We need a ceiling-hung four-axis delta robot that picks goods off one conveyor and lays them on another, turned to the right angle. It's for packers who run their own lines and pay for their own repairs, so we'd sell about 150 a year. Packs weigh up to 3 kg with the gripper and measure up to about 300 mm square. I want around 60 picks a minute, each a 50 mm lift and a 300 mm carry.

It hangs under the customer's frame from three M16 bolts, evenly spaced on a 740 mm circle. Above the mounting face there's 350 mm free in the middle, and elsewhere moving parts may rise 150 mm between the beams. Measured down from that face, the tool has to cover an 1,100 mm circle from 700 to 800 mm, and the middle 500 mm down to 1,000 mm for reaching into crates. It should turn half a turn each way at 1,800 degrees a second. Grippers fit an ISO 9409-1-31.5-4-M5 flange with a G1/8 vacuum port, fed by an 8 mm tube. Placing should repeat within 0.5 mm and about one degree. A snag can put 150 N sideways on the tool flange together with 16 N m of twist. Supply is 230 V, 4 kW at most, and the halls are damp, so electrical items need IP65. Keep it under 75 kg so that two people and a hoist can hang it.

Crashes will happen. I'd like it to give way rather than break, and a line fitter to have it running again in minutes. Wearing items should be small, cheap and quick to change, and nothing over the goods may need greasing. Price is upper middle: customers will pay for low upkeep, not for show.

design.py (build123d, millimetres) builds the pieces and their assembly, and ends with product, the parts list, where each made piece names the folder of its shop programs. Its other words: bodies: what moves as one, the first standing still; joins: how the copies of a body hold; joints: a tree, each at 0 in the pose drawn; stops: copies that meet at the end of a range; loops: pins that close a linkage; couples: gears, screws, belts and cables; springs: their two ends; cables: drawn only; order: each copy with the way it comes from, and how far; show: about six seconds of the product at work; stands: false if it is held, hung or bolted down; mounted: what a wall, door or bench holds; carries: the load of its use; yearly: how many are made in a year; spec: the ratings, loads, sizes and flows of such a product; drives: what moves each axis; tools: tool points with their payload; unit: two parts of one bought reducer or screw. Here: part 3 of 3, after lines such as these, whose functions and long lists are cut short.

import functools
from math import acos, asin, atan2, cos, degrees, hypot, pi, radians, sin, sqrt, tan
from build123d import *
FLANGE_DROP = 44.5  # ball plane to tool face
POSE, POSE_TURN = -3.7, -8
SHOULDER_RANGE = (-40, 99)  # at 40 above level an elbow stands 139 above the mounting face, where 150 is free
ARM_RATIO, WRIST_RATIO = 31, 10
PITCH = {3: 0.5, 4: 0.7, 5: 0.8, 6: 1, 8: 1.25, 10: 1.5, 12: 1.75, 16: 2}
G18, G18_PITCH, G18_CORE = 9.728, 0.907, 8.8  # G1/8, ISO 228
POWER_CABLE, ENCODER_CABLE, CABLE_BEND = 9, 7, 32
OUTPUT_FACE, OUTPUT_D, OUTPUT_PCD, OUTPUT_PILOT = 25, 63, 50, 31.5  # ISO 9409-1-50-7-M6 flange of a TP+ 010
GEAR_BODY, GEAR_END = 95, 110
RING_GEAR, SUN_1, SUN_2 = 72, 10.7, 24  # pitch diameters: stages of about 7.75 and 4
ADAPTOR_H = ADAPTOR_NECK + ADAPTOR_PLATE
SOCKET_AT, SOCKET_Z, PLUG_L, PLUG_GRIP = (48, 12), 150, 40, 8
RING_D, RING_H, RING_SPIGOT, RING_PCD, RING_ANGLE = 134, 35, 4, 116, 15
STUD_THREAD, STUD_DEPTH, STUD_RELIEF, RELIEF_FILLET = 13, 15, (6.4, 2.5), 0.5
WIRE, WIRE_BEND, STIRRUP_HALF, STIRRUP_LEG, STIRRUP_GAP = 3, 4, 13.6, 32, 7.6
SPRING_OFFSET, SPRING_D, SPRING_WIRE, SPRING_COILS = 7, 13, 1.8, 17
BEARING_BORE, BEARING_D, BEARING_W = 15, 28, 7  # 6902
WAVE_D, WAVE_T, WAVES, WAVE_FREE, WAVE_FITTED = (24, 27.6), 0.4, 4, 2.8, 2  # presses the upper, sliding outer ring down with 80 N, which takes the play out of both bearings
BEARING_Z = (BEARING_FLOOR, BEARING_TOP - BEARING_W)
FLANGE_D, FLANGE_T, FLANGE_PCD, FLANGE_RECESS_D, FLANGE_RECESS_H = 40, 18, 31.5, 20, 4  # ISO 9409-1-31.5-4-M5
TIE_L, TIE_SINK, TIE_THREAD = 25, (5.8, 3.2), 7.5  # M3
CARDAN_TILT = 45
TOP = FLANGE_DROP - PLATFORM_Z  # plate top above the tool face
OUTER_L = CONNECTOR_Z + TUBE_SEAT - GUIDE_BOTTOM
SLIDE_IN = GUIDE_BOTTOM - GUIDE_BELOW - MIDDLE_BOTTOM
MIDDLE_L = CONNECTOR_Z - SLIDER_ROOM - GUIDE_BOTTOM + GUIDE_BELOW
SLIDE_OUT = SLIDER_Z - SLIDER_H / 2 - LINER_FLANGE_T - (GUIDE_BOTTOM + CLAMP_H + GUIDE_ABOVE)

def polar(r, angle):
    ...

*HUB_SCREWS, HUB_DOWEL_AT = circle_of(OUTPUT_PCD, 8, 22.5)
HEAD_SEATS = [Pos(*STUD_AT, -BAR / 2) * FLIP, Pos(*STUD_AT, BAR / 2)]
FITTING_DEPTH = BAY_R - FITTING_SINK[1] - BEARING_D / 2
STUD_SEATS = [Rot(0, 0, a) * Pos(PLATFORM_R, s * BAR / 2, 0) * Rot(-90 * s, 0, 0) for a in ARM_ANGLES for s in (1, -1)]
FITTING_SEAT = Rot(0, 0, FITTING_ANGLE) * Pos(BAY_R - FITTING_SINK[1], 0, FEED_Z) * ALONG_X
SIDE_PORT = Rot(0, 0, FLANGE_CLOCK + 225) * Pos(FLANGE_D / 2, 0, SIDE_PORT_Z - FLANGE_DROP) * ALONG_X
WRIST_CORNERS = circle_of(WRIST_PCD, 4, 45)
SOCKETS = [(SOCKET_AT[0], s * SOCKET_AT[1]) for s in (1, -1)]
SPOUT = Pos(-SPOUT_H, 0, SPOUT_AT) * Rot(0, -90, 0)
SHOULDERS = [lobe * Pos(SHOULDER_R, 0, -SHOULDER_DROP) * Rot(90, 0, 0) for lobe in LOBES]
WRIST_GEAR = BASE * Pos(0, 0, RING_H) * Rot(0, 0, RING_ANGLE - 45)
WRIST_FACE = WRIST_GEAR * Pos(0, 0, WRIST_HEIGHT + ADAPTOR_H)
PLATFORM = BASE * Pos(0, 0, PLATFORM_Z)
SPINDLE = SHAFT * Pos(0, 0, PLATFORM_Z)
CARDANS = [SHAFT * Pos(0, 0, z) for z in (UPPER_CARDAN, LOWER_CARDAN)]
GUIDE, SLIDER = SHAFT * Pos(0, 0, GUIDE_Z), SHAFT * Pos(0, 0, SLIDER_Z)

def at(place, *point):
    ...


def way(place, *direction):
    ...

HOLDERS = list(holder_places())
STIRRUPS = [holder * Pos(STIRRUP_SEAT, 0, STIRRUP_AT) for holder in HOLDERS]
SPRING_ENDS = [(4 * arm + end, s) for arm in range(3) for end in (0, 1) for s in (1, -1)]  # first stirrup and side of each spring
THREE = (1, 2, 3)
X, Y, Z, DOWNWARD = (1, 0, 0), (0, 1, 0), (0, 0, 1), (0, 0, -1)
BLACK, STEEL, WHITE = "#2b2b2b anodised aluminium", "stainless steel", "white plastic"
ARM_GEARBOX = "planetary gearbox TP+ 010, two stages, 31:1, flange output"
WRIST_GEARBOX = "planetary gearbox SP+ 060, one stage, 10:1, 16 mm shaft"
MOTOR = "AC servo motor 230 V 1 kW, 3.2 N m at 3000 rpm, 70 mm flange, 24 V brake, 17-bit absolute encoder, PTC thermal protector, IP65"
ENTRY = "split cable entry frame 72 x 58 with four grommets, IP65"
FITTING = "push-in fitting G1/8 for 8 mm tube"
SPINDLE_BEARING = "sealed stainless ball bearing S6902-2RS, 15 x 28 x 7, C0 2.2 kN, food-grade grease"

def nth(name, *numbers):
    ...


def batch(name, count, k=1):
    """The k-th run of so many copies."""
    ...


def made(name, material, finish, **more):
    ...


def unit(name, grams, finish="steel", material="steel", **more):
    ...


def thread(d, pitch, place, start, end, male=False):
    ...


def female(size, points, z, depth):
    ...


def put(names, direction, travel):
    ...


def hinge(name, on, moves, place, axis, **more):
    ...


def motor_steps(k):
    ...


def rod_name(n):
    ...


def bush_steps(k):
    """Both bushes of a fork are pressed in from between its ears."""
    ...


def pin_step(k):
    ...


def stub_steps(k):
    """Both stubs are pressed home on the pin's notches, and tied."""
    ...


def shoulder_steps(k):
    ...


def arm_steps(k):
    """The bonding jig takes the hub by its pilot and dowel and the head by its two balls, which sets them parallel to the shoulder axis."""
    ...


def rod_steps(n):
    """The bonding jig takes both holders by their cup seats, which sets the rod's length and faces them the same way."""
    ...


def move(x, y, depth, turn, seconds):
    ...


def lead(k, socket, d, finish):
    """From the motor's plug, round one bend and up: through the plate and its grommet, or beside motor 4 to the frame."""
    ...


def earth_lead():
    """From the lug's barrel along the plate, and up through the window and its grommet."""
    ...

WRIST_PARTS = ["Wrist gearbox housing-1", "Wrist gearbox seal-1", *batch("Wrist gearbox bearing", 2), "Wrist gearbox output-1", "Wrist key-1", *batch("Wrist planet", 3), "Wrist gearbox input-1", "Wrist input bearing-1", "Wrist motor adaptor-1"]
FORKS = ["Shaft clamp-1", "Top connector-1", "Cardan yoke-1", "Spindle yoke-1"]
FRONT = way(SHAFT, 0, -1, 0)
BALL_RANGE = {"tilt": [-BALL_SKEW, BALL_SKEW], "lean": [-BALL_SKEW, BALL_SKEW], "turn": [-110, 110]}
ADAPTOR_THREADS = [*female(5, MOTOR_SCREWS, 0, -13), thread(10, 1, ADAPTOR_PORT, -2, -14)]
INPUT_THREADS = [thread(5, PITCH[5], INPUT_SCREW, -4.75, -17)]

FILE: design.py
HEAD_THREADS = [thread(8, PITCH[8], seat, 0, -STUD_DEPTH) for seat in HEAD_SEATS]
PLATFORM_THREADS = [*[thread(8, PITCH[8], seat, 0, -STUD_DEPTH) for seat in STUD_SEATS], thread(G18, G18_PITCH, FITTING_SEAT, 0, -FITTING_DEPTH)]
CROSS_PINS = ("Cardan pin", "Cardan stub", "Tapped stub")
PLUG_THREADS = [thread(17, 1, Location(), 0, -10)]

product = {
    "name": "Four-axis delta picker, 1100 mm envelope",
    "yearly": 150,
    "pieces": {
        **made("Base plate", "aluminium 6061-T6", BLACK),
        **made("Gearbox bracket", "aluminium 6061-T6", BLACK),
        **made("Adaptor ring", "aluminium 6061-T6", BLACK),
        **made("Motor cover", "PC", WHITE),
        "Clear motor cover": {"folder": "motor_cover", "material": "PC", "finish": "clear"},
        **made("Cover bracket", "stainless steel 304", STEEL),
        **made("Arm hub", "aluminium 7075-T6", BLACK),
        **made("Elbow head", "aluminium 7075-T6", BLACK, threads=HEAD_THREADS),
        **made("Ball stud", "stainless steel 420", STEEL, threads=[thread(8, PITCH[8], Location(), -STUD_RELIEF[1], -STUD_THREAD, male=True)]),  # from such bar as the spindle
        **made("Cup holder", "aluminium 7075-T6", BLACK),
        **made("Bearing cup", "acetal (POM)", WHITE),
        **made("Hinge saddle", "acetal (POM)", "black plastic"),
        **made("Stirrup", "stainless steel 304", STEEL),  # hard-drawn wire
        **made("Hinge roller", "acetal (POM)", WHITE),
        **made("Tension spring", "stainless spring steel 301", STEEL),
        **made("Platform", "aluminium 7075-T6", BLACK, threads=PLATFORM_THREADS),
        **made("Spindle", "stainless steel 420", "blackened steel"),  # the bar is bought quenched and tempered, yield 600 MPa
        **made("Feed ring", "aluminium 6061-T6", "aluminium"),
        **made("Bearing retainer", "stainless steel 303", STEEL),
        **made("Spindle spacer", "stainless steel 303", STEEL),
        **made("Spindle yoke", "stainless steel 420", STEEL),  # from such bar as the spindle
        **made("Cardan yoke", "stainless steel 304", STEEL),
        **made("Cardan cross", "stainless steel 420", STEEL),  # from such bar as the spindle
        **made("Cardan pin", "stainless steel 420", STEEL),  # likewise, with a hardened skin, as are both stubs
        **made("Cardan stub", "stainless steel 420", STEEL),
        **made("Tapped stub", "stainless steel 420", STEEL, threads=female(3, [(0, 0)], 0, TIE_THREAD)),
        **made("Shaft clamp", "stainless steel 303", STEEL),
        **made("Top connector", "aluminium 7075-T6", "aluminium"),
        **made("Outer tube", "stainless steel 304", "#3a3220 metal"),
        **made("Middle tube", "stainless steel 304", "#222222 metal"),
        **made("Tube plug", "aluminium 6061-T6", "aluminium"),
        **made("Middle plug", "aluminium 6061-T6", "aluminium"),
        **made("Guide clamp", "aluminium 6061-T6", "aluminium"),
        **made("Slider clamp", "aluminium 6061-T6", "aluminium"),
        **made("Floating sleeve", "stainless steel 303", STEEL),
        **made("Slider cap", "aluminium 6061-T6", "aluminium"),
        **made("Guide bush", "acetal (POM)", "grey plastic"),  # it only steadies the middle tube, and carries no torque
        "Arm tube": unit("carbon fibre tube 50 x 2, cut to 221", 103, "#353535 plastic", "carbon fibre"),
        "Rod": unit("carbon fibre tube 16 x 1.25, cut to 646", 58, "#1a1a1a plastic", "carbon fibre"),
        "Arm gearbox housing": unit(ARM_GEARBOX, 1600, "#1a1ae0 paint"),
        "Arm gearbox seal": unit(ARM_GEARBOX, 25),
        "Arm gearbox bearing": unit(ARM_GEARBOX, 115),
        "Arm gearbox output": unit(ARM_GEARBOX, 970, threads=female(6, HUB_SCREWS, OUTPUT_FACE, 13)),
        "Output planet": unit(ARM_GEARBOX, 48),
        "Arm gearbox carrier": unit(ARM_GEARBOX, 200),
        "Input planet": unit(ARM_GEARBOX, 60),
        "Arm gearbox input": unit(ARM_GEARBOX, 190, threads=INPUT_THREADS),
        "Arm input bearing": unit(ARM_GEARBOX, 42),
        "Arm motor adaptor": unit(ARM_GEARBOX, 290, "#e4e4e4 paint", "aluminium", threads=ADAPTOR_THREADS),
        "Wrist gearbox housing": unit(WRIST_GEARBOX, 610, "#1a1ae0 paint"),
        "Wrist gearbox seal": unit(WRIST_GEARBOX, 15),
        "Wrist gearbox bearing": unit(WRIST_GEARBOX, 85),
        "Wrist gearbox output": unit(WRIST_GEARBOX, 335),
        "Wrist key": unit(WRIST_GEARBOX, 4),
        "Wrist planet": unit(WRIST_GEARBOX, 35),
        "Wrist gearbox input": unit(WRIST_GEARBOX, 170, threads=INPUT_THREADS),
        "Wrist input bearing": unit(WRIST_GEARBOX, 42),
        "Wrist motor adaptor": unit(WRIST_GEARBOX, 290, "#e4e4e4 paint", "aluminium", threads=ADAPTOR_THREADS),
        "Adaptor plug": unit("hexagon socket screw plug DIN 908 M10x1", 6, STEEL, threads=[thread(10, 1, Location(), -2, -10, male=True)]),
        "Motor case": unit(MOTOR, 970, "black paint", "aluminium", threads=[thread(17, 1, Pos(x, y, SOCKET_Z), 0, -10, male=True) for x, y in SOCKETS]),
        "Motor stator": unit(MOTOR, 1150, "copper"),
        "Motor rotor": unit(MOTOR, 660),
        "Motor front bearing": unit(MOTOR, 45),
        "Motor rear bearing": unit(MOTOR, 37),
        "Motor brake": unit(MOTOR, 470),
        "Motor encoder": unit(MOTOR, 70, "green plastic", "plastic"),
        "Power plug": unit("M17 keyed power plug, 3 + PE + 2 brake poles, 630 V 20 A", 55, "nickel", "brass", threads=PLUG_THREADS),
        "Encoder plug": unit("M17 keyed signal plug, 12 poles, 60 V 3 A", 50, "nickel", "brass", threads=PLUG_THREADS),
        "Entry frame": unit(ENTRY, 64, "#303030 plastic", "PA6-GF30"),
        "Power grommet": unit(ENTRY, 7, "grey rubber", "TPE"),
        "Encoder grommet": unit(ENTRY, 8, "grey rubber", "TPE"),
        "Earth grommet": unit(ENTRY, 8, "grey rubber", "TPE"),
        "Blank grommet": unit(ENTRY, 8, "grey rubber", "TPE"),
        "Earth lug": unit("crimp ring terminal M5 for 4 mm2, protective earth", 2, "tin", "copper"),
        "Earth washer": unit("serrated washer DIN 6798 A 5.3", 0.3, STEEL, "stainless steel 304"),
        "Cover sleeve": unit("spacer sleeve 6.2 x 8 x 3", 0.5, STEEL, "stainless steel 303"),
        "Cover pad": unit("rubber washer 8 x 12 x 1.2", 0.1, "black rubber", "rubber EPDM"),
        "Vacuum fitting": unit(FITTING, 15, "nickel", "brass", threads=[thread(G18, G18_PITCH, Location(), 0, -5.5, male=True)]),
        "Release collar": unit(FITTING, 0.3, "#2030d0 plastic", "acetal (POM)"),
        "Vacuum elbow": unit("plug-in elbow, 8 mm stem, push-in mouth for 8 mm tube", 6, "black plastic", "plastic"),
        "Cardan bush": unit("flanged plain bearing 8 x 10 x 7.5, PTFE lined on a stainless back, dry, 140 MPa, pv 1.8 MPa m/s", 2, STEEL, "stainless steel 316"),
        "Slider bush": unit("flanged plain bearing 15 x 17 x 17, bore E10 once pressed, PEEK with carbon fibre and PTFE, dry, 150 MPa, pv 1.3 MPa m/s", 1.5, "black plastic", "PEEK"),
        "Bearing outer ring": unit(SPINDLE_BEARING, 10.5, STEEL, "stainless steel 420"),
        "Bearing inner ring": unit(SPINDLE_BEARING, 5, STEEL, "stainless steel 420"),
        "Wave spring": unit(f"bearing preload wave spring for a 28 bore, {WAVES} waves, {WAVE_T} thick, free height {WAVE_FREE}, 80 N at {WAVE_FITTED}", 0.5, STEEL, "stainless spring steel 301", flexible=True),
        "Spindle seal": {"bought": "ORING 17.5x1.5", "material": "rubber NBR"},
        "Bracket dowel": {"bought": "ISO2338 8x24"},
        "Hub dowel": {"bought": "ISO2338 6x12"},
        "Clinch nut": {"bought": "CLINCH M6", "finish": STEEL},
        "Hub screw": {"bought": "ISO4762 M6x25", "finish": "zinc steel"},  # class 12.9, zinc flake, 16 N m
        # class A4-80; the ball studs (18 N m) and every screw that moves go in with thread-locking compound
        # on the telescopic shaft: pinch screw 10 N m, tube screws and clamp bolts 7 N m, yoke screw 5 N m, tie screws 1.2 N m
        **{name: {"bought": size, "finish": STEEL} for name, size in {
            "Bracket bolt": "ISO4017 M10x45", "Bracket washer": "ISO7089 M10", "Ring bolt": "ISO4017 M6x50", "Ring washer": "ISO7089 M6",
            "Gearbox screw": "ISO4762 M5x16", "Wrist gearbox screw": "ISO4762 M5x16", "Motor screw": "ISO4762 M5x20", "Frame screw": "ISO4762 M4x20",
            "Tab screw": "ISO7380 M5x10", "Cover screw": "ISO7380 M6x12", "Cover washer": "ISO7089 M6", "Earth screw": "ISO4762 M5x10",
            "Retainer screw": "ISO10642 M3x8", "Port plug": "ISO4026 M5x6", "Yoke screw": "ISO10642 M5x12", "Pinch screw": "ISO4762 M6x16", "Input screw": "ISO4762 M5x12",
            "Tie screw": "ISO4762 M3x25", "Tube screw": "ISO4762 M5x20", "Clamp bolt": "ISO7380 M5x30", "Clamp washer": "ISO7089 M5", "Clamp nut": "ISO7040 M5"}.items()},
    },
    "bodies": {
        "base": ["Base plate-1"],
        **{f"arm {k}": [f"Arm hub-{k}", f"Arm tube-{k}", f"Elbow head-{k}", f"Arm gearbox output-{k}", *batch("Output planet", 3, k), f"Hub dowel-{k}", *batch("Hub screw", 7, k), *batch("Ball stud", 2, k)] for k in THREE},
        **{f"carrier {k}": [f"Arm gearbox carrier-{k}", *batch("Input planet", 3, k)] for k in THREE},
        **{f"rotor {k}": [f"Motor rotor-{k}", f"Arm gearbox input-{k}", f"Input screw-{k}"] for k in THREE},
        **{rod_name(n): [f"Rod-{n}", *batch("Cup holder", 2, n), *batch("Bearing cup", 2, n), *batch("Hinge saddle", 2, n)] for n in range(1, 7)},
        **{f"stirrup {h}": [f"Stirrup-{h}", *batch("Hinge roller", 2, h), *[f"Tension spring-{n + 1}" for n, (k, _) in enumerate(SPRING_ENDS) if k + 1 == h]] for h in range(1, 13)},
        "platform": ["Platform-1", *batch("Ball stud", 6, 2), *batch("Bearing outer ring", 2), "Feed ring-1", *batch("Spindle seal", 2), "Wave spring-1", "Bearing retainer-1", *batch("Retainer screw", 3), "Vacuum fitting-1", "Release collar-1", "Vacuum elbow-1"],
        "spindle": ["Spindle-1", *batch("Bearing inner ring", 2), "Port plug-1", "Spindle spacer-1", "Spindle yoke-1", "Yoke screw-1", *batch("Cardan bush", 2, 4)],
        "rotor 4": ["Motor rotor-4", "Wrist gearbox input-1", "Input screw-4"],
        "drive shaft": ["Wrist gearbox output-1", "Wrist key-1", *batch("Wrist planet", 3), "Shaft clamp-1", "Pinch screw-1", *batch("Cardan bush", 2, 1)],
        "upper cross": [f"{name}-1" for name in ("Cardan cross", *CROSS_PINS, "Tie screw")],
        "outer slide": ["Top connector-1", *batch("Cardan bush", 2, 2), "Guide bush-1",
                        *[copy for name in ("Tube screw", "Tube plug", "Outer tube", "Guide clamp", "Clamp bolt", "Clamp washer", "Clamp nut") for copy in batch(name, 2)]],
        "inner slide": ["Middle tube-1", "Middle plug-1", "Cardan yoke-1", *batch("Cardan bush", 2, 3), "Slider clamp-1", "Slider cap-1", "Floating sleeve-1", *batch("Slider bush", 4),
                        *[copy for name in ("Clamp bolt", "Clamp washer", "Clamp nut") for copy in batch(name, 2, 2)]],
        "lower cross": [f"{name}-2" for name in ("Cardan cross", *CROSS_PINS, "Tie screw")],
    },

    "joins": [
        *[[f"Bracket dowel-{n}", "Base plate-1", "press"] for n in range(1, 7)],
        *[[f"Hub dowel-{k}", f"Arm hub-{k}", "press"] for k in THREE],
        *[[f"Clinch nut-{k}", f"Cover bracket-{k}", "press"] for k in THREE],
        *[[f"Arm tube-{k}", f"{end}-{k}", "glue"] for k in THREE for end in ("Arm hub", "Elbow head")],
        *[[f"Motor rotor-{k}", f"Arm gearbox input-{k}", "clamp"] for k in THREE],
        ["Motor rotor-4", "Wrist gearbox input-1", "clamp"],
        *[[f"Rod-{(h + 1) // 2}", f"Cup holder-{h}", "glue"] for h in range(1, 13)],
        *[[f"{insert}-{h}", f"Cup holder-{h}", "press"] for insert in ("Bearing cup", "Hinge saddle") for h in range(1, 13)],
        *[[f"Hinge roller-{n}", f"Stirrup-{(n + 1) // 2}", "press"] for n in range(1, 25)],
        *[[bush, fork, "press"] for k, fork in enumerate(FORKS, 1) for bush in batch("Cardan bush", 2, k)],
        *[[f"{pin}-{k}", f"Cardan cross-{k}", "press"] for pin in CROSS_PINS for k in (1, 2)],
        *[[bush, "Slider clamp-1", "press"] for bush in nth("Slider bush", 1, 3)],
        *[[bush, "Floating sleeve-1", "press"] for bush in nth("Slider bush", 2, 4)],
        *[[f"Tube plug-{n}", f"Outer tube-{n}", "glue"] for n in (1, 2)],
        *[[clamp, f"Outer tube-{n}", "clamp"] for clamp in ("Top connector-1", *batch("Guide clamp", 2)) for n in (1, 2)],
        ["Middle plug-1", "Middle tube-1", "glue"],
        ["Cardan yoke-1", "Middle tube-1", "weld"],  # TIG, all round and through the wall, with the spigot as backing; the bolt holes vent the tube
        # each spring's other hook lies round a roller of the facing stirrup in the same way
        *[[f"Tension spring-{n + 1}", f"Hinge roller-{2 * k + (1 if s > 0 else 2)}", "linked"] for n, (k, s) in enumerate(SPRING_ENDS)],
        ["Feed ring-1", "Platform-1", "press"],
        ["Vacuum elbow-1", "Vacuum fitting-1", "press"],  # pushed in, and held by the fitting's teeth
        ["Shaft clamp-1", "Wrist gearbox output-1", "clamp"],
    ],
    "joints": [
        # an arm reaches the ends of its range only while the other two are lowered; its limits are in the controller
        *[hinge(f"shoulder {k}", "base", f"arm {k}", SHOULDERS[k - 1], DOWNWARD, range=[a - POSE for a in SHOULDER_RANGE], after={f"shoulder {j}": 34 for j in THREE if j != k}) for k in THREE],
        *[hinge(f"{part} {k}", "base", f"{part} {k}", SHOULDERS[k - 1] * Pos(0, 0, z), DOWNWARD) for k in THREE for part, z in (("carrier", 80), ("rotor", GEAR_END + ADAPTOR_H))],
        # the spring packs keep the rods from spinning about their own axes
        *[{"name": f"elbow {rod_name(n)[4:]}", "type": "ball", "on": f"arm {(n + 1) // 2}", "moves": rod_name(n), "at": at(HOLDERS[2 * n - 2]), "axis": way(HOLDERS[2 * n - 2], *X), "range": BALL_RANGE} for n in range(1, 7)],
        {"name": "platform ball", "type": "ball", "on": rod_name(1), "moves": "platform", "at": at(HOLDERS[1]), "axis": way(HOLDERS[1], *X), "range": BALL_RANGE},
        # a stirrup has no pin: it rocks in the open groove of its saddle, and its springs hold it there
        *[hinge(f"stirrup {h}", rod_name((h + 1) // 2), f"stirrup {h}", STIRRUPS[h - 1], Y, range=[-41, 41]) for h in range(1, 13)],
        hinge("axis 4", "base", "drive shaft", WRIST_GEAR, Z, range=[-180, 180]),
        hinge("rotor 4", "base", "rotor 4", WRIST_FACE, Z),
        hinge("upper cardan a", "drive shaft", "upper cross", CARDANS[0], Y, range=[-CARDAN_TILT, CARDAN_TILT]),
        hinge("upper cardan b", "upper cross", "outer slide", CARDANS[0], X, range=[-CARDAN_TILT, CARDAN_TILT]),
        {"name": "telescope", "type": "slide", "on": "outer slide", "moves": "inner slide", "at": at(GUIDE), "axis": DOWNWARD, "range": [-SLIDE_IN, SLIDE_OUT]},
        hinge("lower cardan a", "inner slide", "lower cross", CARDANS[1], X, range=[-CARDAN_TILT, CARDAN_TILT]),
        hinge("lower cardan b", "lower cross", "spindle", CARDANS[1], Y, range=[-CARDAN_TILT, CARDAN_TILT]),
    ],
    # the telescope ends at tool depths of 683 and 1102, 12 past the work zone; the controller limits the tool's place as well as each arm's angle
    "stops": [
        {"joint": "telescope", "at": -SLIDE_IN, "between": ["Cardan yoke-1", "Guide bush-1"]},
        {"joint": "telescope", "at": SLIDE_OUT, "between": ["Slider bush-3", "Guide bush-1"]},
    ],
    "loops": [
        *[{"type": "ball", "between": [rod_name(n), "platform"], "at": at(HOLDERS[2 * n - 1])} for n in range(2, 7)],
        *[{"between": ["spindle", "platform"], "at": at(PLATFORM, 0, 0, z + BEARING_W / 2), "axis": Z} for z in BEARING_Z],
    ],
    "couples": [
        *[{"follows": f"carrier {k}", "drive": f"shoulder {k}", "ratio": 1 + RING_GEAR / SUN_2, "between": [f"Arm gearbox carrier-{k}", f"Arm gearbox output-{k}"], "unit": True} for k in THREE],
        *[{"follows": f"rotor {k}", "drive": f"shoulder {k}", "ratio": ARM_RATIO, "between": [f"Arm gearbox input-{k}", f"Arm gearbox output-{k}"], "unit": True} for k in THREE],
        {"follows": "rotor 4", "drive": "axis 4", "ratio": WRIST_RATIO, "between": ["Wrist gearbox input-1", "Wrist gearbox output-1"], "unit": True},
    ],
    "springs": [
        {"copy": f"Tension spring-{n + 1}", "from": [f"stirrup {k + 1}", at(STIRRUPS[k], -STIRRUP_LEG, s * SPRING_OFFSET, 0)], "to": [f"stirrup {k + 3}", at(STIRRUPS[k + 2], -STIRRUP_LEG, -s * SPRING_OFFSET, 0)]}
        for n, (k, s) in enumerate(SPRING_ENDS)
    ],
    "drives": [
        # 3.2 N m x 31 x 0.94; the peak is the gearbox's limit
        *[{"joint": f"shoulder {k}", "by": [f"Motor stator-{k}", f"Motor rotor-{k}"], "rated": 93, "peak": 143, "speed": 580, "brake": True} for k in THREE],
        # the drive limits the torque to the telescopic shaft's rating; the encoder is set with the flange's dowel hole in line with a gauge
        {"joint": "axis 4", "by": ["Motor stator-4", "Motor rotor-4"], "rated": 16, "peak": 16, "speed": 1800, "brake": True},
    ],
    "tools": [{"on": "Spindle-1", "at": at(SPINDLE, 0, 0, -FLANGE_DROP), "payload_kg": 3}],
    # Supply and signals, all from the control cabinet, which is left out:
    #   motor rail: one 230 V servo drive an axis, 5 A rated and 15 A peak, over 4 x 1.5 mm2 cores of the power cable
    #   brake rail: 24 V 0.5 A from each drive's brake output, over 2 x 0.75 mm2 cores of the power cable
    #   encoder rail: 5 V 0.15 A, serial data, the winding's PTC and the 3.6 V backup cell, over the encoder cable to the drive's feedback input
    #   stop: the two-channel stop button and door switch ramp the drives down on their path and within their torque limits, then take the torque off and drop the brakes (category 1)
    #   earth: each motor over its power cable, and the plate over a 4 mm2 lead of its own; the cabinet holds the fuses
    #   motors 1 to 3: both cables pass the entry frame of their lobe; motor 4: both rise from its plugs to the frame
    "cables": [*[lead(k, *cable) for k in range(4) for cable in ((0, POWER_CABLE, "orange rubber"), (1, ENCODER_CABLE, "green rubber"))], earth_lead()],
    "order": [
        {"put": ["Base plate-1"]},
        put(batch("Bracket dowel", 6), DOWNWARD, 16), put(batch("Gearbox bracket", 3), DOWNWARD, 20),
        put(batch("Bracket washer", 12), Z, 5), put(batch("Bracket bolt", 12), Z, 50),
        put("Earth washer-1", DOWNWARD, 5), put("Earth lug-1", DOWNWARD, 5), put("Earth screw-1", DOWNWARD, 15),
        *[step for k in THREE for step in shoulder_steps(k) + arm_steps(k)],
        {"group": "rotation drive", "steps": [
            {"put": WRIST_PARTS},
            put("Adaptor ring-1", DOWNWARD, 90),
            *[{"put": [f"Wrist gearbox screw-{n + 1}"], "path": [Vector(0, 0, 16.5), way(WRIST_GEAR, x, y, 0)]} for n, (x, y) in enumerate(WRIST_CORNERS)]]},
        put("@rotation drive", Z, 70), put(batch("Ring washer", 4), Z, 5), put(batch("Ring bolt", 4), Z, 55),
        *motor_steps(4),
        {"group": "telescopic shaft", "steps": [
            {"put": ["Top connector-1"]}, *bush_steps(2),
            *[{"group": f"outer tube {n}", "steps": [{"put": [f"Outer tube-{n}"]}, put(f"Tube plug-{n}", DOWNWARD, 30)]} for n in (1, 2)],
            put("@outer tube 1", DOWNWARD, 25), put("@outer tube 2", DOWNWARD, 25), put(batch("Tube screw", 2), FRONT, 25),
            {"group": "slider", "steps": [{"put": ["Slider clamp-1"]}, put("Floating sleeve-1", Z, 35), put(batch("Slider bush", 2), Z, 20), put(batch("Slider bush", 2, 2), DOWNWARD, 20)]},
            put("@slider", DOWNWARD, OUTER_L),
            {"group": "middle tube", "steps": [
                {"put": ["Middle tube-1"]}, put("Cardan yoke-1", DOWNWARD, 20), put("Middle plug-1", Z, 35), put("Guide bush-1", Z, MIDDLE_L),
                *bush_steps(3), put("Cardan cross-2", DOWNWARD, 20), pin_step(2)]},
            put("@middle tube", FRONT, 40),
            put(["Guide clamp-1", "Slider cap-1"], FRONT, 20), put("Guide clamp-2", -FRONT, 20),
            put(batch("Clamp bolt", 4), FRONT, 35), put(batch("Clamp washer", 4), -FRONT, 12), put(batch("Clamp nut", 4), -FRONT, 12),
            put("Cardan cross-1", Z, 20), pin_step(1),
            {"group": "coupling", "steps": [{"put": ["Shaft clamp-1"]}, *bush_steps(1)]},
            put("@coupling", Z, 20), *stub_steps(1),
            {"group": "platform", "steps": [
                {"put": ["Platform-1"]},
                {"group": "rotary feed", "steps": [{"put": ["Feed ring-1"]}, put("Spindle seal-1", DOWNWARD, 6), put("Spindle seal-2", Z, 6), put("Spindle spacer-1", Z, 25)]},
                put(["Bearing outer ring-1", "Bearing inner ring-1"], Z, 35), put("@rotary feed", Z, 30), put(["Bearing outer ring-2", "Bearing inner ring-2"], Z, 10),
                put("Wave spring-1", Z, 5), put("Bearing retainer-1", Z, 5), put(batch("Retainer screw", 3), Z, 12),
                put(["Vacuum fitting-1", "Release collar-1"], way(FITTING_SEAT, *Z), 10), put("Vacuum elbow-1", way(FITTING_SEAT, *Z), 20),
                *[put(f"Ball stud-{7 + n}", way(seat, *Z), STUD_THREAD + 0.5) for n, seat in enumerate(STUD_SEATS)],
                {"group": "spindle", "steps": [{"put": ["Spindle-1"]}, put("Port plug-1", way(SPINDLE * SIDE_PORT, *Z), 10)]},
                put("@spindle", DOWNWARD, 45),
                {"group": "spindle yoke", "steps": [{"put": ["Spindle yoke-1"]}, *bush_steps(4)]},
                put("@spindle yoke", Z, 10), put("Yoke screw-1", Z, 45)]},
            put("@platform", DOWNWARD, 30), *stub_steps(2)]},
        put("@telescopic shaft", DOWNWARD, 45), put("Pinch screw-1", -FRONT, RING_D / 2 + 15),
        *[step for n in range(1, 7) for step in rod_steps(n)],
        # each spring is stretched and hooked over its two rollers
        *[put(f"Tension spring-{n + 1}", way(STIRRUPS[k], *Z), 60) for n, (k, _) in enumerate(SPRING_ENDS)],
    ],
    # Work zone, below the plate top: from 695 down, 1100 across to 820, 1000 across to 900, 580 across to 1045, and 1090 in the middle.
    # So that the cups stay seated, the controller holds the platform's inertia force to 220 N within 620 across, 170 N within 890, and 80 N at the rim.
    "show": [
        move(-300, -150, 800, -90, 0.8), move(-300, -150, 900, -90, 0.4), move(-300, -150, 800, -90, 0.4),
        *[move(*polar(550, 30), depth, 90, seconds) for depth, seconds in ((720, 0.8), (800, 0.4), (720, 0.4))],
        move(-150, 240, 800, -45, 0.7), move(-150, 240, 1040, -45, 0.4), move(-150, 240, 800, -45, 0.4),
        move(200, -300, 820, 135, 0.7), move(200, -300, 900, 135, 0.3), move(0, 0, TOP, 0, 0.7),
    ],
    "carries": [{"on": ["Spindle-1"], "newtons": 30}],
    "stands": False,
    "mounted": ["Base plate-1"],
    "spec": {
        "grams": 65000,
        "volts": 230,
        "watts": 4000,
        "ip": 65,  # motors, plugs, gearboxes and the spindle's bearings are sealed themselves; the covers only keep splashes off
        "loads": [{"joint": "axis 4", "newton_metres": 16}, {"on": "Spindle-1", "newtons": 150, "way": X}],
        "mates": [["Spindle-1", "PCD 31.5"], ["Spindle-1", "G1/8"], ["Base plate-1", "M16"]],
        "flows": [{"of": "air", "bar": 1, "in": at(SPINDLE, 0, 0, FLANGE_RECESS_H + 2 - FLANGE_DROP), "out": at(PLATFORM * FITTING_SEAT * SPOUT, 0, 0, -5), "bore": 2}],
    },
}
